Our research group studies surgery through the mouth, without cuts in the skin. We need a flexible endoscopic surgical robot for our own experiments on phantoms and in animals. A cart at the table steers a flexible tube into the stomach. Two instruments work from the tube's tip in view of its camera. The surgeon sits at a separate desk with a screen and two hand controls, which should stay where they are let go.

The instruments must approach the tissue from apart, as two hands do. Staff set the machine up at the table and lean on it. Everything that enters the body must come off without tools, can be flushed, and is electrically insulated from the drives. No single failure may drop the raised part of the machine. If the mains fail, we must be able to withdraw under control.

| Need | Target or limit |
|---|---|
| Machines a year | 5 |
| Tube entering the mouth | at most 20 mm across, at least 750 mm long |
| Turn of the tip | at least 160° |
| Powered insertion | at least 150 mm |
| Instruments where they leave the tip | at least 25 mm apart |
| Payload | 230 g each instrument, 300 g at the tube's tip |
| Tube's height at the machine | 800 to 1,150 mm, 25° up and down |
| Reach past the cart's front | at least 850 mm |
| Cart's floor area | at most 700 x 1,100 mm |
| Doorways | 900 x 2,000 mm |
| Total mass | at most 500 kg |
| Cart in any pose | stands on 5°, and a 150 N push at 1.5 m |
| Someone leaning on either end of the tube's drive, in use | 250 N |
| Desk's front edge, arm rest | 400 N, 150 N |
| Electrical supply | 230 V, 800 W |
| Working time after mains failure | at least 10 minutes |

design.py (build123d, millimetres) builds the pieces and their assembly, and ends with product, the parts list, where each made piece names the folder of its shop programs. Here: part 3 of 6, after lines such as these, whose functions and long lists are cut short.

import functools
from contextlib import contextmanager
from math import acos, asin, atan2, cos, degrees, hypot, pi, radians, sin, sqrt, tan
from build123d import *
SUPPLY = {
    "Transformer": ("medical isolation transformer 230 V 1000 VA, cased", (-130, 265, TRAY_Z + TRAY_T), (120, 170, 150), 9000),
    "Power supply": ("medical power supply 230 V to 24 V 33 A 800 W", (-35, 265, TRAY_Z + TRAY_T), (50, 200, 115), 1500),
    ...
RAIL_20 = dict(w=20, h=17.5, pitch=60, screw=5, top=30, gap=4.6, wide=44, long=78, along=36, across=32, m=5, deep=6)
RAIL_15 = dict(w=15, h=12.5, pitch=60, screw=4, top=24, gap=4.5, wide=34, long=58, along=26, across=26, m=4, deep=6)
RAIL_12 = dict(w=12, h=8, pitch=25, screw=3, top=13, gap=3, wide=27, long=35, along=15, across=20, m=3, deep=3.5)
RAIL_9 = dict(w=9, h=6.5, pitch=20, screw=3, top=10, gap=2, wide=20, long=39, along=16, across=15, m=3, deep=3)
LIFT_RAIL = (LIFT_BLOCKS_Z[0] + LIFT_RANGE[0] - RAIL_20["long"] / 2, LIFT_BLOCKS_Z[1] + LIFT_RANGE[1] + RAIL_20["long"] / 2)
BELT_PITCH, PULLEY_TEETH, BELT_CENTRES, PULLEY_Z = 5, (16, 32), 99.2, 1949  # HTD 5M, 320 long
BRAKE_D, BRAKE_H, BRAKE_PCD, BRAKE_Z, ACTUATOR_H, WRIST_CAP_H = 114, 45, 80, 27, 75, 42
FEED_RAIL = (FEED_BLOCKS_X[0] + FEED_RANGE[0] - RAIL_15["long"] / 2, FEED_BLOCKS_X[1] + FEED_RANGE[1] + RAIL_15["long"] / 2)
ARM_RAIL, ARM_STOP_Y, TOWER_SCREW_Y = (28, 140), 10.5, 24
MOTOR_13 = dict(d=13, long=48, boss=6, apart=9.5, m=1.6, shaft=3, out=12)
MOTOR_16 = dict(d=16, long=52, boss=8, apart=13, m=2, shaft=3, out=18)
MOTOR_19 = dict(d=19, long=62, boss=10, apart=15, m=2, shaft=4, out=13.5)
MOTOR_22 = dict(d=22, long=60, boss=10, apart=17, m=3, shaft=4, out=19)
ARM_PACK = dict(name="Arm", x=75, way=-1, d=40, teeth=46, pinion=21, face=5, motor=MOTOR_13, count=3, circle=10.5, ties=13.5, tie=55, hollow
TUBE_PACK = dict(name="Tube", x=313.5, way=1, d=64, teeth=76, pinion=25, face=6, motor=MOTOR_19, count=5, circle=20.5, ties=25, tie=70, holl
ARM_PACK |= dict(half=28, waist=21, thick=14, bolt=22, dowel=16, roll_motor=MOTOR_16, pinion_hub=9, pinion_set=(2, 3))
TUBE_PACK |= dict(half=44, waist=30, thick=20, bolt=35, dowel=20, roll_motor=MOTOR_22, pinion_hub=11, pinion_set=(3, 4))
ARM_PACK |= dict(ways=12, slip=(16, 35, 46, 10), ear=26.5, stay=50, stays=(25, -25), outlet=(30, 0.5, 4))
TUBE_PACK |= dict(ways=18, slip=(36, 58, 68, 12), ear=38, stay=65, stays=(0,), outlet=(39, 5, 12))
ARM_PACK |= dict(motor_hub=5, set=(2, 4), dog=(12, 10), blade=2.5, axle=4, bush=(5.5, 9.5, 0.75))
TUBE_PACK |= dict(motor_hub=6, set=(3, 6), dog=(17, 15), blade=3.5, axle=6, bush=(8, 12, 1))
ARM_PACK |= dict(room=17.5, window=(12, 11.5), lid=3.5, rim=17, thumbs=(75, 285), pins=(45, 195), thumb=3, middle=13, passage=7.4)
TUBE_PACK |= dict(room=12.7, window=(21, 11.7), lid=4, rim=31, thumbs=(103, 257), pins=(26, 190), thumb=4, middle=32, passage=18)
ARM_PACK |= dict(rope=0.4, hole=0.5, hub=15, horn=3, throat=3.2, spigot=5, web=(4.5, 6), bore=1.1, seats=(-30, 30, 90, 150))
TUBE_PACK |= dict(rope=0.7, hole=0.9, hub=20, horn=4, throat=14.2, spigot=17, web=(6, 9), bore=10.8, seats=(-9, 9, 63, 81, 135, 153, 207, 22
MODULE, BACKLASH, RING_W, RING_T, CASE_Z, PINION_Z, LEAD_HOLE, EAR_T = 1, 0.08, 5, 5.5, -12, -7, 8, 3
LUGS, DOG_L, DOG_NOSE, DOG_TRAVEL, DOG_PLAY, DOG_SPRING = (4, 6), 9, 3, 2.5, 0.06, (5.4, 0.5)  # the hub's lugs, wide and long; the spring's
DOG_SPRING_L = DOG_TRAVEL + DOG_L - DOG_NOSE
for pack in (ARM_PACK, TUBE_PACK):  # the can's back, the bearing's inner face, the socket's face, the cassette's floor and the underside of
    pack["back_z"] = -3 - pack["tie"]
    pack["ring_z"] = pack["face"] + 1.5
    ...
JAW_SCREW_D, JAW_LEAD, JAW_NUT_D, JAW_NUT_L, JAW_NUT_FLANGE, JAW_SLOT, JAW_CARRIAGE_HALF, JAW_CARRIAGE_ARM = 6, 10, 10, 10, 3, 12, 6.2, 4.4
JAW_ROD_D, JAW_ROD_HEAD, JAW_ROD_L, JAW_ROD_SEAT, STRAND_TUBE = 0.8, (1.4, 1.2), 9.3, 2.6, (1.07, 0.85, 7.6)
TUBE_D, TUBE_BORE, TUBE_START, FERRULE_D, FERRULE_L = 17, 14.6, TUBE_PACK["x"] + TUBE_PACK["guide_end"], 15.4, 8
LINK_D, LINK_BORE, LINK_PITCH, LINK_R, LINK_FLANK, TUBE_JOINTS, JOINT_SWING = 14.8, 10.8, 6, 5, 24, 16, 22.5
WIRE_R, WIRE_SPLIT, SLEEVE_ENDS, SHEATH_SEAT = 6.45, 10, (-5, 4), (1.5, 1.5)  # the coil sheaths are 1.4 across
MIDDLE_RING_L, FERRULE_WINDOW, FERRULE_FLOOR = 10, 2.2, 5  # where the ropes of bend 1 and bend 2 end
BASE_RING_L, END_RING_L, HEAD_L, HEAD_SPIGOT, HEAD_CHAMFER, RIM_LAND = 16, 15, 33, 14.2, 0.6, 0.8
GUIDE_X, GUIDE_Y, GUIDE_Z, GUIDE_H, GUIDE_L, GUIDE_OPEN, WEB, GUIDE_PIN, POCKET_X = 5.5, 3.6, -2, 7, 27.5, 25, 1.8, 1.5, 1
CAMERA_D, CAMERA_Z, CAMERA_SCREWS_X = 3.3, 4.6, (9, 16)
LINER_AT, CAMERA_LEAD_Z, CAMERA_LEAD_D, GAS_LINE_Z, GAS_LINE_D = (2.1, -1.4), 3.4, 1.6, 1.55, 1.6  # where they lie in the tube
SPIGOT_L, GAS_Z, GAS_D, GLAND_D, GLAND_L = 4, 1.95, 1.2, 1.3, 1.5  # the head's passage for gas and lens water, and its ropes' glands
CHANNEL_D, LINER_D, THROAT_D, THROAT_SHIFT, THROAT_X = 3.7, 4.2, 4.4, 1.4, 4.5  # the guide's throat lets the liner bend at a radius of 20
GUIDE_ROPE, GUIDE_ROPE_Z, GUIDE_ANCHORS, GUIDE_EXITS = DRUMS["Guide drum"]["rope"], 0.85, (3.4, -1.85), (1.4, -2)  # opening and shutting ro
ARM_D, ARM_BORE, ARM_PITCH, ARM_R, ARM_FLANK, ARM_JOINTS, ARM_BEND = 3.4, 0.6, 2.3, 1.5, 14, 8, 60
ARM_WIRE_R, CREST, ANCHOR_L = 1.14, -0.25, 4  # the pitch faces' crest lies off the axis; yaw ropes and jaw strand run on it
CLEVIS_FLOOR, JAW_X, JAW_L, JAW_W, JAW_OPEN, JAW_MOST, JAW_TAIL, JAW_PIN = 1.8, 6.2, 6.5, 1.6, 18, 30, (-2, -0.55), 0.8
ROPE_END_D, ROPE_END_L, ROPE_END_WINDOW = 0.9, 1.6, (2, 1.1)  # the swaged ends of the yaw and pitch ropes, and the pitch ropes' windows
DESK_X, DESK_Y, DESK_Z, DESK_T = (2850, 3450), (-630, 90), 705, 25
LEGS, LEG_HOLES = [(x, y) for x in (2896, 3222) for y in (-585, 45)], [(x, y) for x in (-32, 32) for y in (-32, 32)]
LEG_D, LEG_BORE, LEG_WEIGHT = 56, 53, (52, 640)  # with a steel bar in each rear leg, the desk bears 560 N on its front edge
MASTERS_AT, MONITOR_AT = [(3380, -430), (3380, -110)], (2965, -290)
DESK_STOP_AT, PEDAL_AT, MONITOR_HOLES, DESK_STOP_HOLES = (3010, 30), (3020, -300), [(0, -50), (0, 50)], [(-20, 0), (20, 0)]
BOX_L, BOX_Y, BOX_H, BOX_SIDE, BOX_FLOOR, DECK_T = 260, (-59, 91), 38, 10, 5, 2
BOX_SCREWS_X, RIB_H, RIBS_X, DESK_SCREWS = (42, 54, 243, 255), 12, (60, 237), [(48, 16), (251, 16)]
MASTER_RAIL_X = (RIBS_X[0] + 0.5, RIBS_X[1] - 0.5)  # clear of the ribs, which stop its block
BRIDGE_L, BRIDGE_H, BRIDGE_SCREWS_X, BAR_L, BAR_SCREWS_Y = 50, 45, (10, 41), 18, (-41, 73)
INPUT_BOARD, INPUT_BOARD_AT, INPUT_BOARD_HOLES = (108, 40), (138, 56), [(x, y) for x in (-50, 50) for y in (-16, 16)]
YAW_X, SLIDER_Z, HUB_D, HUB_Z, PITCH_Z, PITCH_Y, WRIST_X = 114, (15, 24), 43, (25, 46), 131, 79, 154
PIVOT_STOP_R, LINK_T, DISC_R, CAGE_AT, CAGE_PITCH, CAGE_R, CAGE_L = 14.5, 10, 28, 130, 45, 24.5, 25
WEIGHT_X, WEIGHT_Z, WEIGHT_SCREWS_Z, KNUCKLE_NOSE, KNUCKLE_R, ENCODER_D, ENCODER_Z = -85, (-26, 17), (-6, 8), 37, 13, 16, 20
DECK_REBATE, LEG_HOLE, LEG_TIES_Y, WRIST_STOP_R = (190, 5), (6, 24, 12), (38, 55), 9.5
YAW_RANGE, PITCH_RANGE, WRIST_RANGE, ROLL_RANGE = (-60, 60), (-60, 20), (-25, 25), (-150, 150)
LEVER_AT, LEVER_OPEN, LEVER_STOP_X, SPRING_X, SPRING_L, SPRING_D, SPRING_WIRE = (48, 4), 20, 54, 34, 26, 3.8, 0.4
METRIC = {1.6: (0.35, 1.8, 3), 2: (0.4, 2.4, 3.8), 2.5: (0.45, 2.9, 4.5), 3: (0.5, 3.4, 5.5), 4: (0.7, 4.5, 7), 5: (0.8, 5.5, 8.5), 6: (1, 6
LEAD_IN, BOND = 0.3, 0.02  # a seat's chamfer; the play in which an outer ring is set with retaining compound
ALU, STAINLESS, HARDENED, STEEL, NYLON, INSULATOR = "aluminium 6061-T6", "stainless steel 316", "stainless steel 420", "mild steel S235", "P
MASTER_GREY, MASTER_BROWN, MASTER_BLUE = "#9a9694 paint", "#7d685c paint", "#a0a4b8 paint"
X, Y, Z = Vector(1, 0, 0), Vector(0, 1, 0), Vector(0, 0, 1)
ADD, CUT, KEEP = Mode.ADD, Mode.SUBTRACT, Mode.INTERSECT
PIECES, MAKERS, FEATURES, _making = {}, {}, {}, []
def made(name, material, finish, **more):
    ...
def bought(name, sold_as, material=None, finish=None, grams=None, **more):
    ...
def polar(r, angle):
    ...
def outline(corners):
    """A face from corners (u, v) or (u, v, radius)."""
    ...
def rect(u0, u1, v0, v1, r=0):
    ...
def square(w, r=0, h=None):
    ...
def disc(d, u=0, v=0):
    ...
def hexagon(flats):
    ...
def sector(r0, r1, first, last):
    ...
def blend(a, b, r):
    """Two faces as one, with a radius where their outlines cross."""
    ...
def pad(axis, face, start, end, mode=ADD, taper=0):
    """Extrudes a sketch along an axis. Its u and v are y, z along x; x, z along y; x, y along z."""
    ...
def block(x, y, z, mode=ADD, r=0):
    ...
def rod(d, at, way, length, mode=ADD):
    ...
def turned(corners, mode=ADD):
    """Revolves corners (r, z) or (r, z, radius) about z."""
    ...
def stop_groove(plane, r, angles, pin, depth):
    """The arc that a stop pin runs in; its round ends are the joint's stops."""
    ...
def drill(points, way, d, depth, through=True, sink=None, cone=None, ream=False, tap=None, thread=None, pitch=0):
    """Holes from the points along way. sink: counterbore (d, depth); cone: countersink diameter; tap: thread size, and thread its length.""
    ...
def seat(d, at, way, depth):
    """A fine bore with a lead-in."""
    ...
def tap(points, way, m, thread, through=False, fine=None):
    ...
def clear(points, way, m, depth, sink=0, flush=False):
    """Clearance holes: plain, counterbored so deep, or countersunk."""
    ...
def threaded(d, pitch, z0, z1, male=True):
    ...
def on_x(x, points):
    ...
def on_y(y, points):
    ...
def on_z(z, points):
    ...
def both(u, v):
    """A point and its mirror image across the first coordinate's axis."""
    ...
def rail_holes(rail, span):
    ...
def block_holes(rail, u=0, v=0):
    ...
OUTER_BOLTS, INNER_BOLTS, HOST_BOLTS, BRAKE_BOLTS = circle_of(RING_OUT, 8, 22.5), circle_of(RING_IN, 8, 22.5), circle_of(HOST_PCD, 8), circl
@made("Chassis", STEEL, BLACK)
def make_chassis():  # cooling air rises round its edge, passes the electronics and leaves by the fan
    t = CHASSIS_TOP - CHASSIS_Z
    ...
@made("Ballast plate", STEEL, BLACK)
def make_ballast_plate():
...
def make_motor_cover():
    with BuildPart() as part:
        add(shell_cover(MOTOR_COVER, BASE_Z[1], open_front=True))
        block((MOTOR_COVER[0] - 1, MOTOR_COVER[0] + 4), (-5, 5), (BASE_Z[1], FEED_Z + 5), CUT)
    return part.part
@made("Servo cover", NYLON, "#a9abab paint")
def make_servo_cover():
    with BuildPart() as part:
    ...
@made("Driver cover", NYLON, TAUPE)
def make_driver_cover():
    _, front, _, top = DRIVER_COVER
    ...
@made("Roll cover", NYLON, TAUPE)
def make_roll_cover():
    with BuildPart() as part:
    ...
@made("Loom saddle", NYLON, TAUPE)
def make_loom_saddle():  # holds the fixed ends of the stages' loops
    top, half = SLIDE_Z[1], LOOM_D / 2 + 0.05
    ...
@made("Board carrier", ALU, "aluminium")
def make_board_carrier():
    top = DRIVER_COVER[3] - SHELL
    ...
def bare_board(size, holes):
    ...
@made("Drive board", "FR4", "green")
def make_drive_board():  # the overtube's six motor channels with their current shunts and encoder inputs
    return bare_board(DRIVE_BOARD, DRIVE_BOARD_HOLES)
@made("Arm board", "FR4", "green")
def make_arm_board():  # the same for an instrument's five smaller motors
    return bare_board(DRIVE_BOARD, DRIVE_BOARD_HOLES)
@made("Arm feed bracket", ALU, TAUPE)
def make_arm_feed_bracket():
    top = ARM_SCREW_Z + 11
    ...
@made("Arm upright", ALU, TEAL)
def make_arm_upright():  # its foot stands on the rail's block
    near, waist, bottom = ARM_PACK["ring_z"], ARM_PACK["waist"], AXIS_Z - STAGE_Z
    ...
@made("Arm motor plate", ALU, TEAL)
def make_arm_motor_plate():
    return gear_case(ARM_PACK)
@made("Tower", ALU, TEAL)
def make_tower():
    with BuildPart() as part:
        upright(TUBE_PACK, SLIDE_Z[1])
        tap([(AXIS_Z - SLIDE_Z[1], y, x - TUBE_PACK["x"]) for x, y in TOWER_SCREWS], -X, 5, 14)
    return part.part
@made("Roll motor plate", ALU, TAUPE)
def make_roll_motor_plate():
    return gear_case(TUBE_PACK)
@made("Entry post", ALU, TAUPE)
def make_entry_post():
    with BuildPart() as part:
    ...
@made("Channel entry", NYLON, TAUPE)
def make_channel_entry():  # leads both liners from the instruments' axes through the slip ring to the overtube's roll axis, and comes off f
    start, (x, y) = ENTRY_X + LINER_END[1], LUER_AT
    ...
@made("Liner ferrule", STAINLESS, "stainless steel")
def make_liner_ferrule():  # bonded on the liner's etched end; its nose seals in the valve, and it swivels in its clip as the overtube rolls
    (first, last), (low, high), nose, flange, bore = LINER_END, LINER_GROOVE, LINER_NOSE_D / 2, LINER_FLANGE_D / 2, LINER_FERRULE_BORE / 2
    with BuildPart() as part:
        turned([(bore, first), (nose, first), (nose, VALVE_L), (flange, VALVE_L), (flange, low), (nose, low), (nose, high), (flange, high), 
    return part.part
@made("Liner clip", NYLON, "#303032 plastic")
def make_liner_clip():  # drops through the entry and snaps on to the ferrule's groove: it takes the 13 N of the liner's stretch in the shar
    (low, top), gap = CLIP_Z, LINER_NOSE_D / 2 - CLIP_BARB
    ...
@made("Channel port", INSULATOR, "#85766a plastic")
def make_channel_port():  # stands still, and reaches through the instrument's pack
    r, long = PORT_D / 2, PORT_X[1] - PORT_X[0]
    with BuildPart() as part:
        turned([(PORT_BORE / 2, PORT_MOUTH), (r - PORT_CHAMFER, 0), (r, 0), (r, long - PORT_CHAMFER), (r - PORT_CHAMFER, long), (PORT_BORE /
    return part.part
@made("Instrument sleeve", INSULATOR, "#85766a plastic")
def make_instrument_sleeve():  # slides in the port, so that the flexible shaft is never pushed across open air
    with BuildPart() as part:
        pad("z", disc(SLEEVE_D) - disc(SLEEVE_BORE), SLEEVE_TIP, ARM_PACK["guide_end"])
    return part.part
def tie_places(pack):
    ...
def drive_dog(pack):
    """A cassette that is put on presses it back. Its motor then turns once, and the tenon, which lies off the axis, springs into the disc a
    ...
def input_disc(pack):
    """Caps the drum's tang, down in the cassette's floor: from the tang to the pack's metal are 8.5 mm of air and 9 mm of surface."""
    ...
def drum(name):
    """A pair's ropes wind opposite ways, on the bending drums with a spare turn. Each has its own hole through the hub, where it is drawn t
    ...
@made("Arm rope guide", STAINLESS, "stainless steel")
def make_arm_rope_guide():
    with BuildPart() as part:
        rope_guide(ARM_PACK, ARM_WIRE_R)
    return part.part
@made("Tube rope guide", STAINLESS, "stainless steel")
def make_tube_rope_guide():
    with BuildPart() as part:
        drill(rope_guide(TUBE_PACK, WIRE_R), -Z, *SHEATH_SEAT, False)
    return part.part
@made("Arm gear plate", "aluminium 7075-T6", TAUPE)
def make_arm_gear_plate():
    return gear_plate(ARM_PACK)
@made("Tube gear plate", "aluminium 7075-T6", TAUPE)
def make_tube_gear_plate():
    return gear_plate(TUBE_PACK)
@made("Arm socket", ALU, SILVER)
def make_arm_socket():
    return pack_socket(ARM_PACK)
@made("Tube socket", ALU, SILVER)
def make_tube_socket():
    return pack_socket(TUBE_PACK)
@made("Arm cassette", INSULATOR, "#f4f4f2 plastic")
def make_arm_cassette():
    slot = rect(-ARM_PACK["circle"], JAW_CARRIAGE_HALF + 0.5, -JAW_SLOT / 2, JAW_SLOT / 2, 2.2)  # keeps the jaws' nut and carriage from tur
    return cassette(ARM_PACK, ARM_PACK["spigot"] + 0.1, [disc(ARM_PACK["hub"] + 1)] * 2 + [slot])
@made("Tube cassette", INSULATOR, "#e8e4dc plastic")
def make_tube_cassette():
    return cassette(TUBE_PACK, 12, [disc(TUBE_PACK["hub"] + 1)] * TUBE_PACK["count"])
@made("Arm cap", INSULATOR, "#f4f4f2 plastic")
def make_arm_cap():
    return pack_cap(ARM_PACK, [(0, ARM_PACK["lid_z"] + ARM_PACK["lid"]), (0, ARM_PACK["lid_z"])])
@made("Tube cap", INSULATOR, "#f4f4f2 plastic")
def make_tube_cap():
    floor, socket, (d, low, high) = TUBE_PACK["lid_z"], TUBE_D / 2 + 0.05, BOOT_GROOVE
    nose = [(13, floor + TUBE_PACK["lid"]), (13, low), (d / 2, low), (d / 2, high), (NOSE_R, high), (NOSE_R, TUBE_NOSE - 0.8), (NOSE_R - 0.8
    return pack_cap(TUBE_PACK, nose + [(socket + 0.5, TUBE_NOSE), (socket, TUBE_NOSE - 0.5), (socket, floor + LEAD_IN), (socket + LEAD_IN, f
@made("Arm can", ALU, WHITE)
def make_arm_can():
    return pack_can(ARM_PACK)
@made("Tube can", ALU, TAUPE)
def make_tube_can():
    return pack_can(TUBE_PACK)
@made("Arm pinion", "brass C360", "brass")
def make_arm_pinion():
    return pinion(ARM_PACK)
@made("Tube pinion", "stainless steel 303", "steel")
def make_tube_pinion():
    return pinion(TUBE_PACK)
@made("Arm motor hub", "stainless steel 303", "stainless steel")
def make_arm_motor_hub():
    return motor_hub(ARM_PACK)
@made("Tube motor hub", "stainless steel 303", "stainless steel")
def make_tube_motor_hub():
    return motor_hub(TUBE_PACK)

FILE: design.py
@made("Dog spring", "stainless steel 304", "steel")
def make_dog_spring():
    with BuildPart() as part:
        pad("z", disc(DOG_SPRING[0]) - disc(DOG_SPRING[0] - 2 * DOG_SPRING[1]), 0, DOG_SPRING_L)
    return part.part


@made("Arm drive dog", "acetal (POM)", "black plastic")
def make_arm_drive_dog():
    return drive_dog(ARM_PACK)


@made("Tube drive dog", "acetal (POM)", "black plastic")
def make_tube_drive_dog():
    return drive_dog(TUBE_PACK)


@made("Arm input disc", INSULATOR, "#e8e4dc plastic")
def make_arm_input_disc():
    return input_disc(ARM_PACK)


@made("Tube input disc", INSULATOR, "#e8e4dc plastic")
def make_tube_input_disc():
    return input_disc(TUBE_PACK)


@made("Arm drum", STAINLESS, "stainless steel")
def make_arm_drum():
    return drum("Arm drum")


@made("Pitch drum", STAINLESS, "stainless steel")
def make_pitch_drum():  # its grooves stand as the pitch ropes' arms do, so that one rope is paid out as fast as the other is wound in
    return drum("Pitch drum")


@made("Tube drum", STAINLESS, "stainless steel")
def make_tube_drum():
    return drum("Tube drum")


@made("Guide drum", STAINLESS, "stainless steel")
def make_guide_drum():  # the shutting ropes have the shorter arm, and so the smaller groove
    return drum("Guide drum")


@made("Jaw carriage", STAINLESS, "stainless steel")
def make_jaw_carriage():  # sits on the jaws' nut; its arm reaches the cassette's axis, and traps the head of the strand's rod under a screw
    reach, high, half = ARM_PACK["circle"], JAW_NUT_L - JAW_NUT_FLANGE, JAW_CARRIAGE_ARM / 2
    body = square(2 * JAW_CARRIAGE_HALF, 2, JAW_SLOT - DOG_PLAY)
    with BuildPart() as part:
        pad("z", body, 0, 1)
        pad("z", blend(body, rect(-reach - half, 0, -half, half, half), 1.6), 1, high)
        drill([(0, 0, high)], -Z, JAW_NUT_D, high, ream=True)
        tap([(-reach, 0, high)], -Z, 2, high - JAW_ROD_SEAT - 3 * METRIC[2][0])
        drill([(-reach, 0, 1)], Z, JAW_ROD_D + 0.3, JAW_ROD_SEAT - 1)
    return part.part


# ---------------------------------------------------------------- overtube and instruments
def rolling_face(axis, x, way, r, flank, reach, crest=0):
    """Shapes an end to a crest of radius r at x, with straight flanks. It rolls about axis; way is 1 at a front end and -1 at a rear end."""
    tip, drop = r / cos(radians(flank)) - r, reach * tan(radians(flank))
    shape = [(x + way * tip, crest, r), (x + way * (tip - drop), crest + reach), (x + way * 3, crest + reach), (x + way * 3, crest - reach), (x + way * (tip - drop), crest - reach)]
    pad(axis, outline(shape), -reach, reach, CUT)


def wire_place(k, section):
    """Wire k (up, left, down, right) of a bending section, as y, z."""
    return polar(WIRE_R, 90 - 90 * k + WIRE_SPLIT * (1 if section else -1))


WIRE_HOLES = [wire_place(k, section) for k in range(4) for section in (0, 1)]
YAW_ARM = sqrt(ARM_WIRE_R ** 2 - CREST ** 2)
ARM_WIRE_HOLES = [(YAW_ARM, CREST), (0, ARM_WIRE_R), (-YAW_ARM, CREST), (0, -ARM_WIRE_R)]


@made("Base ring", HARDENED, "blackened steel")
def make_base_ring():  # the coil sheaths seat in the floor of its socket
    with BuildPart() as part:
        rod(TUBE_D, (-BASE_RING_L, 0, 0), X, BASE_RING_L + SLEEVE_ENDS[0])
        rod(LINK_D, (-BASE_RING_L, 0, 0), X, BASE_RING_L + 1)
        rod(FERRULE_D + 0.14, (-BASE_RING_L, 0, 0), X, FERRULE_L, CUT)
        rod(LINK_BORE, (-BASE_RING_L, 0, 0), X, BASE_RING_L + 1, CUT)
        rolling_face("y", 0, 1, LINK_R, LINK_FLANK, 9)
        drill(on_x(FERRULE_L - BASE_RING_L, WIRE_HOLES), X, TUBE_PACK["hole"], BASE_RING_L - FERRULE_L)
        drill(on_x(FERRULE_L - BASE_RING_L, WIRE_HOLES), X, *SHEATH_SEAT, False)
    return part.part


def tube_link(long):
    pad("x", disc(LINK_D) - disc(LINK_BORE), -1, long + 1)
    drill(on_x(long, WIRE_HOLES), -X, TUBE_PACK["hole"], long)
    rolling_face("y", 0, -1, LINK_R, LINK_FLANK, 9)
    rolling_face("z", long, 1, LINK_R, LINK_FLANK, 9)


@made("Tube link", HARDENED, "stainless steel")
def make_tube_link():
    with BuildPart() as part:
        tube_link(LINK_PITCH)
    return part.part


@made("Middle ring", HARDENED, "stainless steel")
def make_middle_ring():  # the ropes of bend 1 end in its windows, in swaged balls of 1.8
    with BuildPart() as part:
        tube_link(MIDDLE_RING_L)
        for k in range(4):
            out = Vector(0, *wire_place(k, 0)).normalized()
            drill([out * LINK_D / 2 + X * MIDDLE_RING_L / 2], -out, FERRULE_WINDOW, (LINK_D - LINK_BORE) / 2 + 0.2)
    return part.part

@made("End ring", HARDENED, "blackened steel")
def make_end_ring():  # the ropes of bend 2 end on the floor of its socket, in swaged sleeves of 1.4 x 4
    with BuildPart() as part:
        rod(LINK_D, (-1, 0, 0), X, END_RING_L + 1)
        rod(TUBE_D, (SLEEVE_ENDS[1], 0, 0), X, END_RING_L - SLEEVE_ENDS[1])
        rod(HEAD_SPIGOT + 0.14, (FERRULE_FLOOR, 0, 0), X, END_RING_L, CUT)
        rod(LINK_BORE, (-1, 0, 0), X, END_RING_L, CUT)
        rolling_face("z", 0, -1, LINK_R, LINK_FLANK, 9)
        drill(on_x(FERRULE_FLOOR, WIRE_HOLES), -X, TUBE_PACK["hole"], FERRULE_FLOOR)
    return part.part


HEEL, TAIL = 2.5, 3.4  # how far a guide reaches behind its pivot, outside and by the web
ROPE_EXITS = [(s * (GUIDE_Y + y), GUIDE_ROPE_Z) for s in (-1, 1) for y in GUIDE_EXITS]
RIM_Y = [round(sqrt((TUBE_D / 2) ** 2 - (abs(GUIDE_Z + s * GUIDE_H / 2) + 0.1 + RIM_LAND) ** 2), 1) for s in (-1, 1)]


@made("Head", STAINLESS, "#f2f2f0 paint")
def make_head():  # liners, gas line and camera lead are potted in its rear wall, and the guides' ropes pass it in glands
    low, high = GUIDE_Z - GUIDE_H / 2 - 0.1, GUIDE_Z + GUIDE_H / 2 + 0.1
    with BuildPart() as part:
        rod(TUBE_D, (0, 0, 0), X, HEAD_L)
        chamfer(part.edges().sort_by(Axis.X)[-1], HEAD_CHAMFER)
        rod(HEAD_SPIGOT, (0, 0, 0), -X, SPIGOT_L)
        for s in (-1, 1):
            pad("y", outline([(POCKET_X, low, 1.2), (HEAD_L + 1, low), (HEAD_L + 1, high), (POCKET_X, high, 1.2)]), s * WEB / 2, s * 10, CUT)
            for rim, edge in zip(RIM_Y, (-TUBE_D, TUBE_D)):  # a land blunts each rim, and stands back from the guide's edge
                pad("y", rect(POCKET_X + 1.2, HEAD_L + 1, *sorted((GUIDE_Z, edge))), s * rim, s * 10, CUT)
            drill([(-SPIGOT_L, s * GUIDE_Y, GUIDE_Z)], X, THROAT_D, SPIGOT_L + POCKET_X)
            drill([(GUIDE_X, s * GUIDE_Y, 8.2)], -Z, GUIDE_PIN, 8.2 - high, ream=True)
            drill([(GUIDE_X, s * GUIDE_Y, -8.2)], Z, GUIDE_PIN, 8.2 + low, ream=True)
        drill([(HEAD_L, 0, CAMERA_Z)], -X, CAMERA_D + 0.05, HEAD_L - 6, False)
        drill([(-SPIGOT_L, 0, CAMERA_Z)], X, 2, 10)
        drill(on_x(-SPIGOT_L, ROPE_EXITS), X, GUIDE_ROPE + 0.1, SPIGOT_L + POCKET_X + 0.2)
        drill(on_x(-SPIGOT_L, ROPE_EXITS), X, GLAND_D, 2 * GLAND_L, False)
        drill([(-SPIGOT_L, 0, GAS_Z)], X, GAS_LINE_D + 0.05, SPIGOT_L, False)
        for x, way in ((0, X), (HEAD_L, -X)):  # gas and lens water run along the web to the nozzle
            drill([(x, 0, GAS_Z)], way, GAS_D, HEAD_L / 2)
        tap([(x, 0, TUBE_D / 2) for x in CAMERA_SCREWS_X], -Z, 1.6, TUBE_D / 2 - CAMERA_Z, True)
    return part.part


def guide(s):
    """Shut, it completes the head's cylinder. Its origin is its pivot. 
    Open, the slanted face of its tail lies on the head's web, and the opening rope holds it there."""
    inner, outer, top, rope_z = WEB / 2 + 0.2 - GUIDE_Y, TUBE_D / 2 - GUIDE_Y, GUIDE_H / 2, GUIDE_ROPE_Z - GUIDE_Z
    web, a = WEB / 2 - GUIDE_Y, radians(GUIDE_OPEN)
    stop = [(-TAIL, s * (web + TAIL * sin(a)) / cos(a), 0.3), ((web - inner * cos(a)) / sin(a), s * inner)]
    plan = [*stop, (GUIDE_L, s * inner, 0.5), (GUIDE_L, s * (outer + 1)), (-1.2, s * (outer + 1)), (-HEEL, s * 3.6, 2), (-TAIL, 0, 2)]
    with BuildPart() as part:
        rod(TUBE_D, (-TAIL, -s * GUIDE_Y, -GUIDE_Z), X, GUIDE_L + TAIL)
        chamfer(part.edges().sort_by(Axis.X)[-1], HEAD_CHAMFER)
        pad("z", outline(plan), -top, top, KEEP)
        pad("x", rect(*sorted((-s * THROAT_D / 2, s * (THROAT_D / 2 + THROAT_SHIFT))), -THROAT_D / 2, THROAT_D / 2, THROAT_D / 2), -TAIL, THROAT_X, CUT)
        pad("z", rect(-TAIL - 1, 0, -TUBE_D, TUBE_D) - disc(GUIDE_PIN + 1.2), rope_z - GUIDE_ROPE / 2 - 0.05, top, CUT)  # the ropes swing in this step
        for y, reach in zip(GUIDE_ANCHORS, (0.7, -1.5)):
            block((2, 5), (s * (y + reach), s * (y - 0.7 * reach / abs(reach))), (rope_z - 0.5, top), CUT, 0.6)
            drill([(0, s * y, rope_z)], X, GUIDE_ROPE + 0.1, 2.1)
        drill([(GUIDE_L, 0, 0)], -X, CHANNEL_D, GUIDE_L - THROAT_X)
        drill([(0, 0, top)], -Z, GUIDE_PIN + 0.1, GUIDE_H)
    return part.part


@made("Left guide", STAINLESS, "#f2f2f0 paint")
def make_left_guide():
    return guide(1)


@made("Right guide", STAINLESS, "#f2f2f0 paint")
def make_right_guide():
    return guide(-1)


def arm_blank(x0, x1, holes_to=None):
    rod(ARM_D, (x0, 0, 0), X, x1 - x0)
    drill([(x0, 0, CREST)], X, ARM_BORE, (holes_to or x1) - x0)
    drill(on_x(x0 if holes_to else x1, ARM_WIRE_HOLES), X if holes_to else -X, ARM_PACK["hole"], (holes_to or x1) - x0)


@made("Sheath anchor", HARDENED, "stainless steel")
def make_sheath_anchor():
    with BuildPart() as part:
        arm_blank(-ANCHOR_L, 0.2)
        rolling_face("z", 0, 1, ARM_R, ARM_FLANK, 3)
    return part.part


@made("Arm link", HARDENED, "stainless steel")
def make_arm_link():
    with BuildPart() as part:
        arm_blank(-0.2, ARM_PITCH + 0.2)
        rolling_face("z", 0, -1, ARM_R, ARM_FLANK, 3)
        rolling_face("y", ARM_PITCH, 1, ARM_R, ARM_FLANK, 3, CREST)
    return part.part


@made("Clevis", HARDENED, "stainless steel")
def make_clevis():  # all four ropes end on its slot's floor: the yaw ropes' ends lie in the slot, the pitch ropes' in a window of each cheek
    long, wide = ROPE_END_WINDOW
    with BuildPart() as part:
        arm_blank(-0.2, JAW_X + 1.2, CLEVIS_FLOOR)
        rolling_face("y", 0, -1, ARM_R, ARM_FLANK, 3, CREST)
        block((CLEVIS_FLOOR, JAW_X + 2), (-2, 2), (-JAW_W / 2 - 0.05, JAW_W / 2 + 0.05), CUT)
        block((CLEVIS_FLOOR, CLEVIS_FLOOR + long), (-wide / 2, wide / 2), (-ARM_D, ARM_D), CUT, 0.5)
        drill([(JAW_X, 0, ARM_D / 2)], -Z, JAW_PIN, ARM_D)
    return part.part


@made("Jaw", HARDENED, "stainless steel")
def make_jaw():  # two alike are half-lapped at the pin; the push-pull strand forks, and an end of it hooks into each tail
    x, y = JAW_TAIL
    blade = [(1.5, 0), (JAW_L, 0), (JAW_L, 0.9, 0.6), (3.5, 1.3, 3), (1.5, 1.3)]
    shank = [(x - 0.6, y - 0.6, 0.55), (0.2, -1.1, 1), (1.5, 0), (1.5, 1.3), (-0.4, 1.05, 1), (x - 0.6, y + 0.5, 0.5)]
    with BuildPart() as part:
        pad("z", outline(blade) - [disc(1.2, u, -0.42) for u in (3.2, 4.3, 5.4)], -JAW_W / 2, JAW_W / 2)
        pad("z", outline(shank), 0.03, JAW_W / 2)
        drill([(0, 0, JAW_W / 2)], -Z, JAW_PIN + 0.1, JAW_W / 2)
        drill([(x, y, JAW_W / 2)], -Z, 0.4, JAW_W / 2)
    return part.part

# ---------------------------------------------------------------- masters
TRAY_Y = (BOX_Y[0] + BOX_SIDE, BOX_Y[1] - BOX_SIDE)
SIDES_Y = (BOX_Y[0] + BOX_SIDE / 2, BOX_Y[1] - BOX_SIDE / 2)
BRIDGE_SCREWS = [(x, y) for x in BRIDGE_SCREWS_X for y in SIDES_Y]
BAR_SCREWS = [(BOX_L - BAR_L / 2, y) for y in BAR_SCREWS_Y]
INPUT_POSTS = [(INPUT_BOARD_AT[0] + x, INPUT_BOARD_AT[1] + y) for x, y in INPUT_BOARD_HOLES]
DECK_TOP, SCALE_Y = BOX_H + DECK_T, -21
GLANDS = [(34, 24), (59, 24)]  # inside the far wall


@made("Master tray", ALU, MASTER_GREY)
def make_master_tray():  # the two ribs end the slide's travel
    section = [(0, 0), (BOX_L, 0), (BOX_L, BOX_H), (BOX_L - BAR_L, BOX_H), (BOX_L - BAR_L, RIB_H), (RIBS_X[1], RIB_H), (RIBS_X[1], BOX_FLOOR), (RIBS_X[0], BOX_FLOOR), (RIBS_X[0], RIB_H), (36, RIB_H), (36, BOX_FLOOR), (8, BOX_FLOOR), (8, BOX_H), (0, BOX_H)]
    with BuildPart() as part:
        pad("y", outline(section), *TRAY_Y)
        for y, way in zip(TRAY_Y, (Y, -Y)):
            tap([(x, y, RIB_H / 2) for x in BOX_SCREWS_X], way, 3, 8)
        tap([(x, 0, BOX_FLOOR) for x in rail_holes(RAIL_9, MASTER_RAIL_X)], -Z, 3, BOX_FLOOR, True)
        tap(on_z(BOX_FLOOR, INPUT_POSTS), -Z, 3, BOX_FLOOR, True)
        tap(on_z(0, DESK_SCREWS[:1]), Z, 5, RIB_H, True)
        tap(on_z(0, DESK_SCREWS[1:]), Z, 5, RIB_H)
        clear(on_z(0, BAR_SCREWS), Z, 4, BOX_H, flush=True)
        tap(on_x(BOX_L, GLANDS), -X, 12, BAR_L, True, fine=1.5)
    return part.part


@made("Master side", ALU, MASTER_BLUE)
def make_master_side():
    with BuildPart() as part:
        block((0, BOX_L), (-BOX_SIDE / 2, BOX_SIDE / 2), (0, BOX_H))
        clear([(x, BOX_SIDE / 2, RIB_H / 2) for x in BOX_SCREWS_X], -Y, 3, BOX_SIDE)
        tap([(x, 0, BOX_H) for x in BRIDGE_SCREWS_X], -Z, 4, 11)
    return part.part


@made("Master deck", "aluminium 5052-H32", MASTER_BROWN)
def make_master_deck():
    with BuildPart() as part:
        pad("z", rect(0, BOX_L, *BOX_Y) - rect(BRIDGE_L - 26, BOX_L - BAR_L, -26, 26, 2) - rect(BRIDGE_L, DECK_REBATE[0], BOX_Y[0] - 5, BOX_Y[0] + DECK_REBATE[1], 1), BOX_H, DECK_TOP)
        clear(on_z(DECK_TOP, BRIDGE_SCREWS + BAR_SCREWS), -Z, 4, DECK_T)
    return part.part


@made("Front bar", ALU, MASTER_BROWN)
def make_front_bar():
    with BuildPart() as part:
        block((BOX_L - BAR_L, BOX_L), BOX_Y, (DECK_TOP, DECK_TOP + 10))
        tap(on_z(DECK_TOP, BAR_SCREWS), Z, 4, 6.3)
    return part.part


@made("Bridge post", ALU, "#bcc2c6 paint")
def make_bridge_post():
    with BuildPart() as part:
        block((0, BRIDGE_L), (-BOX_SIDE / 2, BOX_SIDE / 2), (DECK_TOP, DECK_TOP + BRIDGE_H))
        clear([(x, 0, DECK_TOP + BRIDGE_H) for x in BRIDGE_SCREWS_X], -Z, 4, BRIDGE_H)
    return part.part


@made("Arm rest", ALU, MASTER_BROWN)
def make_arm_rest():
    z = DECK_TOP + BRIDGE_H
    with BuildPart() as part:
        block((0, BRIDGE_L), BOX_Y, (z, z + 5))
        clear(on_z(z + 5, BRIDGE_SCREWS), -Z, 4, 5, flush=True)
    return part.part


@made("Input board", "FR4", "green")
def make_input_board():  # reads a master's seven sensors and the foot switch
    return bare_board(INPUT_BOARD, INPUT_BOARD_HOLES)


# from here on the origin is on the yaw axis
@made("Slider", ALU, MASTER_GREY)
def make_slider():
    low, top = SLIDER_Z
    with BuildPart() as part:
        block((-19, 19), (SCALE_Y - 5, 16), SLIDER_Z, r=3)
        clear(on_z(top, block_holes(RAIL_9)), -Z, 3, top - low, 3.5)
        tap([(0, 0, top)], -Z, 6, top - low, True)
        drill([(0, -PIVOT_STOP_R, top)], -Z, 3, top - low, ream=True)
    return part.part


def pivot_bore(at, way):
    """Shoulder, seat of bearing 30/6, room for screw head and magnet, and the encoder's recess."""
    rod(14, at, way, 2, CUT)
    rod(22, Vector(at) + way * 17.5, way, 4, CUT)
    seat(17 + BOND, Vector(at) + way * 17.5, -way, 16)


FOOT_SCREWS = [(-4.5, 16), (4.5, 16)]
HOUSING_Y, HOUSING_SCREWS = PITCH_Y + HUB_Z[1] - HUB_Z[0], [(0, PITCH_Z - 27), (0, PITCH_Z - 36)]
LINK_Y = (PITCH_Y - 1 - LINK_T, PITCH_Y - 1)
CAGE_SCREWS = [polar(CAGE_R, CAGE_AT + k * CAGE_PITCH) for k in (-1, 0, 1)]
LEG_SCREWS_Z, BAR_Z = (-4, 16), (-12, 24)
UPRIGHT_BACK, KNUCKLE_SCREWS_Z, HALL_X = PITCH_Y + 14, (4.5, 9.5), 25


@made("Yaw hub", ALU, MASTER_GREY)
def make_yaw_hub():
    with BuildPart() as part:
        pad("z", disc(HUB_D), *HUB_Z)
        pivot_bore((0, 0, HUB_Z[0]), Z)
        for side in (-90, 90):  # one for each hand
            stop_groove(Plane.XY.offset(HUB_Z[0]), PIVOT_STOP_R, [side - a for a in YAW_RANGE[::-1]], 3, 2.5)
        tap(on_z(HUB_Z[1], FOOT_SCREWS), -Z, 3, 8)
    return part.part


UPRIGHT_KNEE = [(26, HUB_Z[1] + 7), (PITCH_Y, 78)]
GROOVE_W, GROOVE_R, GROOVE_PATH = 5, 8, [(36, 63), (PITCH_Y - 5, 81.3), (PITCH_Y - 5, PITCH_Z - 19)]  # the centre line of the groove's cutter


@made("Upright link", ALU, MASTER_GREY)
def make_upright_link():
    z, top = HUB_Z[1], PITCH_Z - 20.5
    (y0, z0), (y1, z1) = UPRIGHT_KNEE
    with BuildPart() as part:
        pad("x", outline([(12, z), (40, z, 8), (UPRIGHT_BACK, 70, 16), (UPRIGHT_BACK, top), (y1, top), (y1, z1, 6), (y0, z0, 6), (12, z0)]), -8.5, 8.5)
        for a, b in zip(GROOVE_PATH, GROOVE_PATH[1:]):  # cable groove
            run = Vector(b) - Vector(a)
            pad("x", Pos(a) * Rot(0, 0, degrees(atan2(run.Y, run.X))) * rect(-GROOVE_R, run.length + GROOVE_R, -GROOVE_R, GROOVE_R, GROOVE_R), -GROOVE_W / 2, GROOVE_W / 2, CUT)
        clear(on_z(z0, FOOT_SCREWS), -Z, 3, z0 - z)
        tap(on_y(UPRIGHT_BACK, HOUSING_SCREWS), -Y, 3, 7)
    return part.part


@made("Pitch housing", ALU, MASTER_GREY)
def make_pitch_housing():
    with BuildPart() as part:
        pad("y", disc(40, 0, PITCH_Z), PITCH_Y, HOUSING_Y)
        pad("y", blend(disc(40, 0, PITCH_Z), outline([(-8.5, PITCH_Z), (-8.5, PITCH_Z - 42, 4), (8.5, PITCH_Z - 42, 4), (8.5, PITCH_Z)]), 5.5), UPRIGHT_BACK, HOUSING_Y)
        pivot_bore((0, PITCH_Y, PITCH_Z), Y)
        drill([(0, PITCH_Y, PITCH_Z - PIVOT_STOP_R)], Y, 3, 9, False, ream=True)
        clear(on_y(HOUSING_Y, HOUSING_SCREWS), -Y, 3, HOUSING_Y - UPRIGHT_BACK, flush=True)
    return part.part


# from here on the origin is where the yaw and pitch axes meet; s is 1 for the left hand's master and -1 for the right's
def upper_link(s):
    inner, outer = (s * y for y in LINK_Y)
    with BuildPart() as part:
        pad("y", blend(disc(2 * DISC_R), rect(0, WRIST_X + 6, *BAR_Z), 6), inner, outer)
        stop_groove(Plane.XZ.offset(-outer), PIVOT_STOP_R, [a - 90 for a in PITCH_RANGE], 3, s * 2.5)
        tap([(0, outer, 0)], -s * Y, 6, LINK_T, True)  # the pivot screw's thread runs right through
        clear(on_y(inner, CAGE_SCREWS), s * Y, 3, LINK_T)
        clear([(WRIST_X, outer, z) for z in LEG_SCREWS_Z], -s * Y, 4, LINK_T, flush=True)
    return part.part


@made("Upper link", ALU, MASTER_GREY)
def make_upper_link():
    return upper_link(1)


@made("Right upper link", ALU, MASTER_GREY)
def make_right_upper_link():
    return upper_link(-1)


CAGE_Y = (LINK_Y[1], LINK_Y[1] + CAGE_L)


@made("Cage", ALU, MASTER_BROWN)
def make_cage():  # reaches over the pitch housing to the balance arm
    holes = [polar(CAGE_R, 90 + k * CAGE_PITCH) for k in (-1, 0, 1)]
    with BuildPart() as part:
        pad("y", sector(21, DISC_R, 80 - CAGE_PITCH, 100 + CAGE_PITCH), *CAGE_Y)
        for s in (-1, 1):
            block((s * 4, s * 13.5), (CAGE_Y[0] + 5.5, CAGE_Y[1] - 5.5), (0, DISC_R), CUT, 2.5)
        tap(on_y(CAGE_Y[0], holes), Y, 3, 8)
        tap(on_y(CAGE_Y[1], holes), -Y, 3, 8)
    return part.part


BALANCE_Y = (CAGE_Y[1], CAGE_Y[1] + 8)


def balance_arm(s):
    """The weight is set along the two slots."""
    slots = [rect(WEIGHT_X - 8, -52, z - 2.25, z + 2.25, 2.25) for z in WEIGHT_SCREWS_Z]
    with BuildPart() as part:
        pad("y", sector(20, 40, CAGE_AT - CAGE_PITCH - 15, CAGE_AT + CAGE_PITCH + 15) + outline([(-30, 16), (WEIGHT_X - 18, 16, 9), (WEIGHT_X - 18, -14, 9), (-44, -14, 8), (-30, -2)]) - slots, *(s * y for y in BALANCE_Y))
        clear(on_y(s * BALANCE_Y[1], CAGE_SCREWS), -s * Y, 3, 8, flush=True)
    return part.part


@made("Balance arm", ALU, MASTER_GREY)
def make_balance_arm():
    return balance_arm(1)


@made("Right balance arm", ALU, MASTER_GREY)
def make_right_balance_arm():
    return balance_arm(-1)


@made("Counterweight", "stainless steel 303", MASTER_GREY)
def make_counterweight():  # hangs low enough to bring the mass centre of all that pitches onto the axis
    y = BALANCE_Y[1]
    with BuildPart() as part:
        block((WEIGHT_X - 19, WEIGHT_X + 19), (y, y + 38), WEIGHT_Z, r=5)
        rod(26, (WEIGHT_X, y + 21, WEIGHT_Z[1]), -Z, 6, CUT)  # takes trim discs
        tap([(WEIGHT_X, y, z) for z in WEIGHT_SCREWS_Z], Y, 4, 8)
    return part.part


def drag_ways(s):
    """Outward along the wrist's two drag screws, clear of the bar, the stop's groove and the encoder's clamp screw."""
    return [Vector(*polar(side, 30 * s)) for side in (-1, 1)]


def wrist_leg(s):
    """Its barrel carries the redundant joint."""
    d, y, z = LEG_HOLE
    with BuildPart() as part:
        block((WRIST_X - 6, WRIST_X + 6), (s * 17, s * LINK_Y[0]), BAR_Z)
        pad("z", blend(disc(2 * KNUCKLE_R, WRIST_X), rect(WRIST_X - 6, WRIST_X + 6, *sorted((0, s * 17))), 3.5), KNUCKLE_R + 1, BAR_Z[1])
        pad("z", disc(2 * KNUCKLE_R, WRIST_X), BAR_Z[1], KNUCKLE_R + 17)
        seat(ENCODER_D, (WRIST_X, 0, KNUCKLE_R + 17), -Z, KNUCKLE_R + 17 - ENCODER_Z)
        stop_groove(Plane((WRIST_X, 0, KNUCKLE_R + 1)), WRIST_STOP_R, [a - s * 90 for a in WRIST_RANGE], 3, 2.5)
        drill([(WRIST_X, 0, ENCODER_Z)], -Z, 7, 6)
        drill([(WRIST_X - 6, s * y, z)], X, d, 12)  # the grip's leads pass here
        drill([(WRIST_X + 3, s * tie, BAR_Z[1]) for tie in LEG_TIES_Y], -Z, 2.5, 6, False)  # for the leads' clips
        tap([(WRIST_X + KNUCKLE_R, 0, ENCODER_Z + 5)], -X, 3, 6, True)
        for way in drag_ways(s):  # for the drag screws, which press on the joint's shaft
            tap([Vector(WRIST_X, 0, ENCODER_Z - 3) + way * (KNUCKLE_R + 0.5)], -way, 3, KNUCKLE_R - 2.5, True)
        tap([(WRIST_X, s * LINK_Y[0], z) for z in LEG_SCREWS_Z], -s * Y, 4, 10)
    return part.part


@made("Wrist leg", ALU, MASTER_GREY)
def make_wrist_leg():
    return wrist_leg(1)


@made("Right wrist leg", ALU, MASTER_GREY)
def make_right_wrist_leg():
    return wrist_leg(-1)


# the knuckle's origin is on the redundant joint's axis, the grip's on its flange, a lever's on its pin
@made("Knuckle", ALU, MASTER_GREY)
def make_knuckle():
    r = KNUCKLE_R
    with BuildPart() as part:
        pad("z", outline([(-8, -r), (r, -r, r), (r, r, r), (-8, r)]), -r, r)
        rod(24, (-8, 0, 0), -X, KNUCKLE_NOSE - 8)
        seat(ENCODER_D, (-KNUCKLE_NOSE, 0, 0), X, 20)
        drill([(0, 0, r)], -Z, 6, 2 * r, ream=True)
        drill(on_z(r, both(0, WRIST_STOP_R)), -Z, 3, 8, False, ream=True)  # the stop pin stands in one or the other, for the left or the right hand
        drill([(-KNUCKLE_NOSE, 0, -10)], X, 2, 7, False, ream=True)
        drill([(-KNUCKLE_NOSE + 16, 0, -12)], Z, 3, 6)  # the roll encoder's lead
        tap([(r, 0, z) for z in KNUCKLE_SCREWS_Z], -X, 3, r - 1, True)
        tap([(-KNUCKLE_NOSE + 9, 0, 12)], -Z, 3, 5, True)
    return part.part


@made("Grip", NYLON, "#e6dcd8 plastic")
def make_grip():
    with BuildPart() as part:
        pad("x", square(14, 2), 0, LEVER_STOP_X + 4)
        fillet(part.faces().sort_by(Axis.X)[-1].edges(), 1.5)
        pad("x", disc(26), 0, 6)
        block((LEVER_AT[0] - 7, LEVER_STOP_X + 5), (-8, 8), (-3, 3), CUT)
        stop_groove(Plane.YZ, 10, [a - 90 for a in ROLL_RANGE], 2, 2.5)
        rod(4.4, (SPRING_X, -8, 0), Y, 16, CUT)
        for s in (-1, 1):  # a sensor faces each lever, and the pinch is the sum of the two
            block((HALL_X - 3.7, HALL_X + 3.7), (s * 5.4, s * 8), (-2.7, 2.7), CUT)
            block((HALL_X - 1, HALL_X + 1), (s * 5.4, s * 8), (-7, 0), CUT)
        drill([(0, 0, 0)], X, 6.3, 19, False)
        drill([(12, 0, 7)], -Z, 4, 6)
        drill(on_z(7, both(*LEVER_AT) + [(LEVER_STOP_X, 0)]), -Z, 2.1, 14)
    return part.part


LEVER_OPENED = Pos(*LEVER_AT) * Rot(0, 0, -LEVER_OPEN)
LEVER_MAGNET_X = HALL_X - LEVER_AT[0]


@made("Finger lever", NYLON, "#d9d2d0 plastic")
def make_finger_lever():  # its heel meets the middle pin when it is open
    heel = (LEVER_STOP_X - LEVER_AT[0]) * sin(radians(LEVER_OPEN)) - LEVER_AT[1] * cos(radians(LEVER_OPEN)) + 1
    with BuildPart() as part:
        pad("z", disc(6) + outline([(7.5, heel), (7.5, 2, 1), (-3, 7, 6), (-12, 7), (-12, 3), (-4, 3), (-2, heel)]), -2.75, 2.75)
        block((-36, -9), (3, 7), (-5, 5))
        pad("x", disc(26, 17.5) - disc(21, 17.5), -36, -26)
        add(LEVER_OPENED.inverse() * Solid.make_cylinder(2.2, 6, Plane((SPRING_X, SPRING_L / 2, 0), z_dir=-Y)), mode=CUT)
        rod(3, (LEVER_MAGNET_X, 3, 0), Y, 2, CUT)
        rod(2.3, (0, 0, -3), Z, 6, CUT)
    return part.part


@made("Grip spring", "stainless steel 304", "steel")
def make_grip_spring():
    with BuildPart() as part:
        pad("z", disc(SPRING_D) - disc(SPRING_D - 2 * SPRING_WIRE), 0, SPRING_L)
    return part.part


def master_place(at):
    return Pos(*at, DESK_Z) * Rot(0, 0, 180)


DESK_BOLTS = [tuple((master_place(at) * Pos(*p)).position)[:2] for at in MASTERS_AT for p in DESK_SCREWS]
DESK_BOLTS += [(x + u, y + v) for (x, y), holes in ((MONITOR_AT, MONITOR_HOLES), (DESK_STOP_AT, DESK_STOP_HOLES)) for u, v in holes]
LEG_SCREWS = [(x + u, y + v) for x, y in LEGS for u, v in LEG_HOLES]


@made("Desk top", "plywood", "#c9c6c0 paint")
def make_desk_top():
    with BuildPart() as part:
        block(DESK_X, DESK_Y, (DESK_Z - DESK_T, DESK_Z), r=25)
        drill(on_z(DESK_Z - DESK_T, DESK_BOLTS), Z, 5.5, DESK_T)
        drill(on_z(DESK_Z - DESK_T, LEG_SCREWS), Z, 2.8, 19, False)
    return part.part


@made("Leg weight", STEEL, "blackened steel")
def make_leg_weight():  # hangs from a rear leg's top plate, against the top's overhang
    with BuildPart() as part:
        pad("z", disc(LEG_WEIGHT[0]), -LEG_WEIGHT[1], 0)
        tap([(0, 0, 0)], -Z, 5, 15)
    return part.part


# ---------------------------------------------------------------- bought parts
HEADS = {"cap": "ISO4762", "button": "ISO7380", "flush": "ISO10642", "hex": "ISO4017", "set": "ISO4026", "tapping": "TAPPING", "wood": "WOOD"}

def screw(kind, d, length, washed=False):
    """Lists a standard screw, and gives its name. Those in what is washed after use are of A4 stainless."""
    size = f"{d:g}x{length:g}" if kind in ("tapping", "wood") else f"M{d:g}x{length:g}"
    name = f"{kind.capitalize()} screw {size}" + " A4" * washed

    def make_screw():
        r = d / 2
        tip = [(0, -length), (0.8 * r, -length), (r, 0.1 * d - length)]
        if kind in ("tapping", "wood"):
            tip = [(0, -length), (0.2 * r, -length), (r, 0.8 * d - length)]
        head = {"cap": lambda: [(r, 0), (METRIC[d][2] / 2, 0), (METRIC[d][2] / 2, 0.9 * d), (METRIC[d][2] / 2 - 0.1 * d, d), (0, d)],
                "button": lambda: [(r, 0), (0.95 * d - 0.45 * (d > 5), 0), (0.95 * d - 0.45 * (d > 5), 0.15 * d), (0.45 * d, 0.55 * d), (0, 0.55 * d)],
                "flush": lambda: [(r, -0.62 * d), (1.12 * d, 0), (0, 0)], "wood": lambda: [(r, -r), (d, 0), (0, 0)], "set": lambda: [(r, 0), (0, 0)], "hex": lambda: [(r, 0), (0, 0)],
                "tapping": lambda: [(r, 0), (0.95 * d, 0), (0.95 * d, 0.45 * d), (0.6 * d, 0.8 * d), (0, 0.8 * d)]}[kind]()
        with BuildPart() as part:
            turned(tip + head)
            if kind == "hex":
                pad("z", hexagon(METRIC[d][2]), 0, 0.66 * d)
            else:
                pad("z", hexagon((0.8 if kind == "cap" else 0.5 if kind == "set" else 0.6) * d), head[-1][1] - 0.4 * d, head[-1][1], CUT)
        return part.part

    if name not in PIECES:
        bought(name, f"{HEADS[kind]} {size}", *[STAINLESS, "stainless steel"] * washed)(make_screw)
    return name


def round_part(name, sold_as, corners, material=None, finish=None, grams=None, threads=(), **more):
    @bought(name, sold_as, material, finish, grams, **more)
    def make_round_part():
        with BuildPart() as part:
            turned(corners)
            for thread in threads:
                threaded(*thread)
        return part.part


def ring(bore, d, z0, z1):
    return [(bore / 2, z0), (d / 2, z0), (d / 2, z1), (bore / 2, z1)]


def pin(d, length):
    c = 0.1 * d
    sold_as = f"hardened dowel pin {d:g} m6 x {length:g}, stainless, ISO 8734"
    round_part(f"Pin {d:g}x{length:g}", sold_as, [(0, 0), (d / 2 - c, 0), (d / 2, c), (d / 2, length - c), (d / 2 - c, length), (0, length)], "stainless steel 420, hardened", "ground steel")
    return f"Pin {d:g}x{length:g}"


def ball_bearing(code, sold_as, bore, d, width):
    lip = 0.32 * (d - bore)
    inner, outer = (bore + lip) / 2, (d - lip) / 2
    round_part(f"Bearing {code} inner", sold_as, [(bore / 2, 0, 0.3), (inner, 0), (inner, width), (bore / 2, width, 0.3)], "bearing steel", "ground steel")
    round_part(f"Bearing {code} outer", sold_as, [(inner + 0.05, 0.3), (outer, 0.3), (outer, 0), (d / 2, 0, 0.3), (d / 2, width, 0.3), (outer, width), (outer, width - 0.3), (inner + 0.05, width - 0.3)], "bearing steel", "ground steel")


def linear_guide(name, rail, span, grams):
    """A profile rail along x, standing on z = 0, and its block about x = 0."""
    sold_as = f"profile rail and carriage {rail['w']}, {span[1] - span[0]:g} long"

    def section(play):
        w, h = rail["w"] / 2 + play, rail["h"]
        side = [(w, -play), (w, 0.45 * h), (0.8 * w, 0.58 * h), (0.8 * w, 0.68 * h), (w, 0.8 * h), (w, h + play)]
        return outline(side + [(-y, z) for y, z in side[::-1]])

    @bought(f"{name} rail", sold_as, "bearing steel", "ground steel")
    def make_rail():
        with BuildPart() as part:
            pad("x", section(0), *span)
            drill([(x, 0, rail["h"]) for x in rail_holes(rail, span)], -Z, rail["screw"] + 0.5, rail["h"], sink=(METRIC[rail["screw"]][2] + 0.5, rail["screw"] + 0.5))
        return part.part

    @bought(f"{name} block", sold_as, "bearing steel", "ground steel", grams)
    def make_block():
        with BuildPart() as part:
            block((-rail["long"] / 3, rail["long"] / 3), (-rail["wide"] / 2, rail["wide"] / 2), (rail["gap"], rail["top"]))
            block((-rail["long"] / 2, rail["long"] / 2), (0.4 - rail["wide"] / 2, rail["wide"] / 2 - 0.4), (rail["gap"], rail["top"] - 0.5))
            pad("x", section(0.1), -rail["long"], rail["long"], CUT)
            blind_threads(on_z(rail["top"], block_holes(rail)), -Z, rail["m"], rail["deep"])
        return part.part


def blind_threads(points, way, m, depth):
    drill(points, way, m, depth, tap=m, thread=depth)


def motor_case(name, sold_as, motor, grams):
    """Gearhead, motor and encoder, behind z = 0."""
    r, long, bore = motor["d"] / 2, motor["long"], motor["shaft"] / 2 + 0.02
    boss = motor["boss"] / 2 - 0.01

    @bought(name, sold_as, "steel", "blackened steel", grams)
    def make_case():
        with BuildPart() as part:
            turned([(0, -long), (r - 0.5, -long), (r - 0.5, -0.82 * long), (r, -0.82 * long), (r, 0), (boss, 0), (boss, 1.2), (bore, 1.2), (bore, -8), (0, -8)])
            blind_threads(on_z(0, both(0, motor["apart"] / 2)), -Z, motor["m"], 2 * motor["m"] + 0.5)
        return part.part


def gear_motor(name, sold_as, motor, grams):
    motor_case(name, sold_as, motor, grams)

    @bought(f"{name} shaft", sold_as, "steel", "steel")
    def make_shaft():
        with BuildPart() as part:
            pad("z", disc(motor["shaft"] - 0.02), -8, motor["out"])
            block((motor["shaft"] / 2 - 0.5, 5), (-5, 5), (4, motor["out"]), CUT)
        return part.part


def ball_nut(name, sold_as, d, lead, body, length, flange, holes, m):
    """Its flange stands on z = 0, and its body reaches down into the seat."""
    @bought(name, sold_as, "bearing steel", "grey steel")
    def make_nut():
        with BuildPart() as part:
            pad("z", disc(body), -length, 0)
            pad("z", flange[0], 0, flange[1])
            pad("z", disc(d), -length, flange[1], CUT)
            clear(on_z(flange[1], holes), -Z, m, flange[1])
            threaded(d, lead, -length, flange[1], False)
        return part.part


def hex_post(m, length, stud):
    """A hexagon standoff on z = 0: tapped at both ends, or with a stud below."""
    name = f"{'Standoff' if stud else 'Tie post'} M{m}x{length}"

    @bought(name, f"hexagon standoff M{m} x {length}, {'male-female' if stud else 'female-female'}", "brass", "nickel")
    def make_post():
        with BuildPart() as part:
            pad("z", hexagon(5.5 if m == 3 else 8), 0, length)
            blind_threads([(0, 0, length)], -Z, m, min(length - 2, 10))
            if stud:
                pad("z", disc(m), -stud, 0)
                threaded(m, METRIC[m][0], -stud, 0)
            else:
                blind_threads([(0, 0, 0)], Z, m, 10)
        return part.part


def supply_unit(name, sold_as, size, grams, m=4):
    w, long, high = size

    @bought(name, sold_as, "steel", "#8c9096 paint", grams)
    def make_unit():
        with BuildPart() as part:
            block((-w / 2, w / 2), (-long / 2, long / 2), (0, high), r=2)
            block((-min(w, 24) / 2, min(w, 24) / 2), (-long / 2 - 13, long / 2 + 13), (0, 2))
            clear(on_z(2, both(0, long / 2 + 7)), -Z, m, 2)
        return part.part


def grommet(name, hole, bore, panel):
    """Its outer flange stands on z = 0."""
    r, flange = hole / 2, 0.12 * hole + 0.5
    section = [(bore / 2, -panel - 1.2), (r, -panel - 1.2), (r + 0.5 * flange, -panel), (r, -panel), (r, 0), (r + flange, 0), (r + flange, 1.2), (bore / 2, 1.2)]
    round_part(name, f"rubber grommet for a {hole} mm hole, {hole} x {bore}, {panel} mm panel", section, "rubber", "black rubber")


def pulley(name, teeth, bore):
    r = teeth * BELT_PITCH / pi / 2 - 0.57

    @bought(name, f"timing pulley HTD 5M, {teeth} teeth, 9 wide, bore {bore}", "aluminium", "aluminium")
    def make_pulley():
        with BuildPart() as part:
            turned([(bore / 2, 0), (11, 0), (11, 8), (r + 2.5, 8), (r + 2.5, 9), (r, 9), (r, 20), (r + 2.5, 20), (r + 2.5, 21), (bore / 2, 21)])
            blind_threads([(11, 0, 4)], -X, 4, 11.6 - bore / 2)
        return part.part
    return r


def slip_ring(pack):
    """Its rotor is screwed to the tie posts and leads into the can; a standoff on the gear case holds its stator by the ear."""
    (bore, rotor, d, long), back, (outlet, first, last) = pack["slip"], pack["back_z"], pack["outlet"]
    sold_as = f"through-bore slip ring {bore} x {d} x {long}, {pack['ways']} ways of 24 V 1 A, gold contacts"

    @bought(f"{pack['name']} slip ring rotor", sold_as, "PBT", "black plastic")
    def make_rotor():
        with BuildPart() as part:
            turned(ring(bore, rotor, back - long, back))
            rod(LEAD_HOLE - 0.2, (pack["lead_at"], 0, back), Z, 2)
            clear(on_z(back - long, tie_places(pack)), Z, 3, long, 3.2)
        return part.part

    @bought(f"{pack['name']} slip ring stator", sold_as, "PBT", "black plastic")
    def make_stator():
        ear_z = CASE_Z - pack["stay"]
        with BuildPart() as part:
            turned(ring(rotor + 0.1, d, back - long, back - 0.5))
            pad("z", rect(-pack["ear"] - 3.5, 0, -3.5, 3.5, 3.5) - disc(d - 2), ear_z - EAR_T, ear_z)
            pad("z", rect(0, outlet + 4, -4, 4, 4) - disc(d - 2), back - last, back - first)
            clear([(-pack["ear"], 0, ear_z)], -Z, 3, EAR_T)
        return part.part


def thumb_screw(m, length):
    name = f"Thumb screw M{m}x{length}"
    if name not in PIECES:
        section = [(0, -length), (0.4 * m, -length), (m / 2, 0.1 * m - length), (m / 2, 0), (1.5 * m, 0), (1.5 * m, 1.6 * m, 0.6), (0, 1.6 * m)]
        round_part(name, f"knurled thumb screw M{m} x {length}, insulating", section, "PA66", "black plastic", threads=[(m, METRIC[m][0], -length, 0)])
    return name


def key(name, width, high, z, seat_r):
    """A parallel key along z, in a keyway whose floor lies at x = seat_r."""
    @bought(name, f"parallel key DIN 6885 A {width} x {high} x {z[1] - z[0]}", "steel C45", "steel")
    def make_key():
        with BuildPart() as part:
            pad("x", rect(-width / 2, width / 2, *z, width / 2), seat_r, seat_r + high)
        return part.part


def keyed_hub(name, sold_as, bore, d, z, width, top):
    @bought(name, sold_as, "steel", "blackened steel")
    def make_hub():
        with BuildPart() as part:
            turned(ring(bore + 0.02, d - 0.04, *z))
            block((0, top), (-width / 2 - 0.01, width / 2 + 0.01), z, CUT)
        return part.part


def swivel_unit(name, sold_as, high, bore, grams):
    """A brake or an actuator that stands on the brake plate, round the swivel's shaft."""
    @bought(name, sold_as, "steel", "zinc steel", grams)
    def make_swivel_unit():
        with BuildPart() as part:
            turned([(22, 0), (BRAKE_D / 2, 0), (BRAKE_D / 2, high), (bore / 2, high), (bore / 2, 40), (22, 40)])
            clear(on_z(high, BRAKE_BOLTS), -Z, 6, high)
        return part.part

    keyed_hub(f"{name} hub", sold_as, 28, 44, (1, 35), 8, 17.3)


for unit, (sold, _, dimensions, mass) in SUPPLY.items():
    supply_unit(unit, sold, dimensions, mass)
supply_unit("Feed drive", "servo drive 24 V 3 A, CAN with switched terminator, brake output", (36, 60, 20), 50, 3)
linear_guide("Lift", RAIL_20, LIFT_RAIL, 300)
linear_guide("Feed", RAIL_15, FEED_RAIL, 150)
linear_guide("Stage", RAIL_12, ARM_RAIL, 34)
linear_guide("Master", RAIL_9, MASTER_RAIL_X, 26)
ball_bearing("3202", "double-row angular contact ball bearing 3202-2RS, 15 x 35 x 16", 15, 35, 16)
for journal, rating in ((ARM_PACK["journal"], 2.5), (TUBE_PACK["journal"], 4.3)):
    ball_bearing(f"{journal}05", f"thin crossed roller ring RAU{journal}05, {journal} x {journal + 2 * RING_T:g} x {RING_W}, static {rating} kN", journal, journal + 2 * RING_T, RING_W)
ball_bearing("30-6", "double-row angular contact ball bearing 30/6-2Z, 6 x 17 x 9", 6, 17, 9)
ABSOLUTE = "batteryless multi-turn absolute encoder"  # no axis is homed: each knows its place at power-up
gear_motor("Motor 13", f"planetary gear motor 13 mm, 24 V 3 W, 0.35 N m, 30 rpm, {ABSOLUTE}", MOTOR_13, 32)
gear_motor("Motor 16", f"planetary gear motor 16 mm, 24 V 8 W, 0.5 N m, 75 rpm, {ABSOLUTE}", MOTOR_16, 55)
gear_motor("Motor 19", f"planetary gear motor 19 mm, 24 V 11 W, 1.15 N m, 25 rpm, {ABSOLUTE}", MOTOR_19, 95)
gear_motor("Motor 22", f"planetary gear motor 22 mm, 24 V 20 W, 1.5 N m, 30 rpm, {ABSOLUTE}", MOTOR_22, 130)
slip_ring(ARM_PACK)
slip_ring(TUBE_PACK)
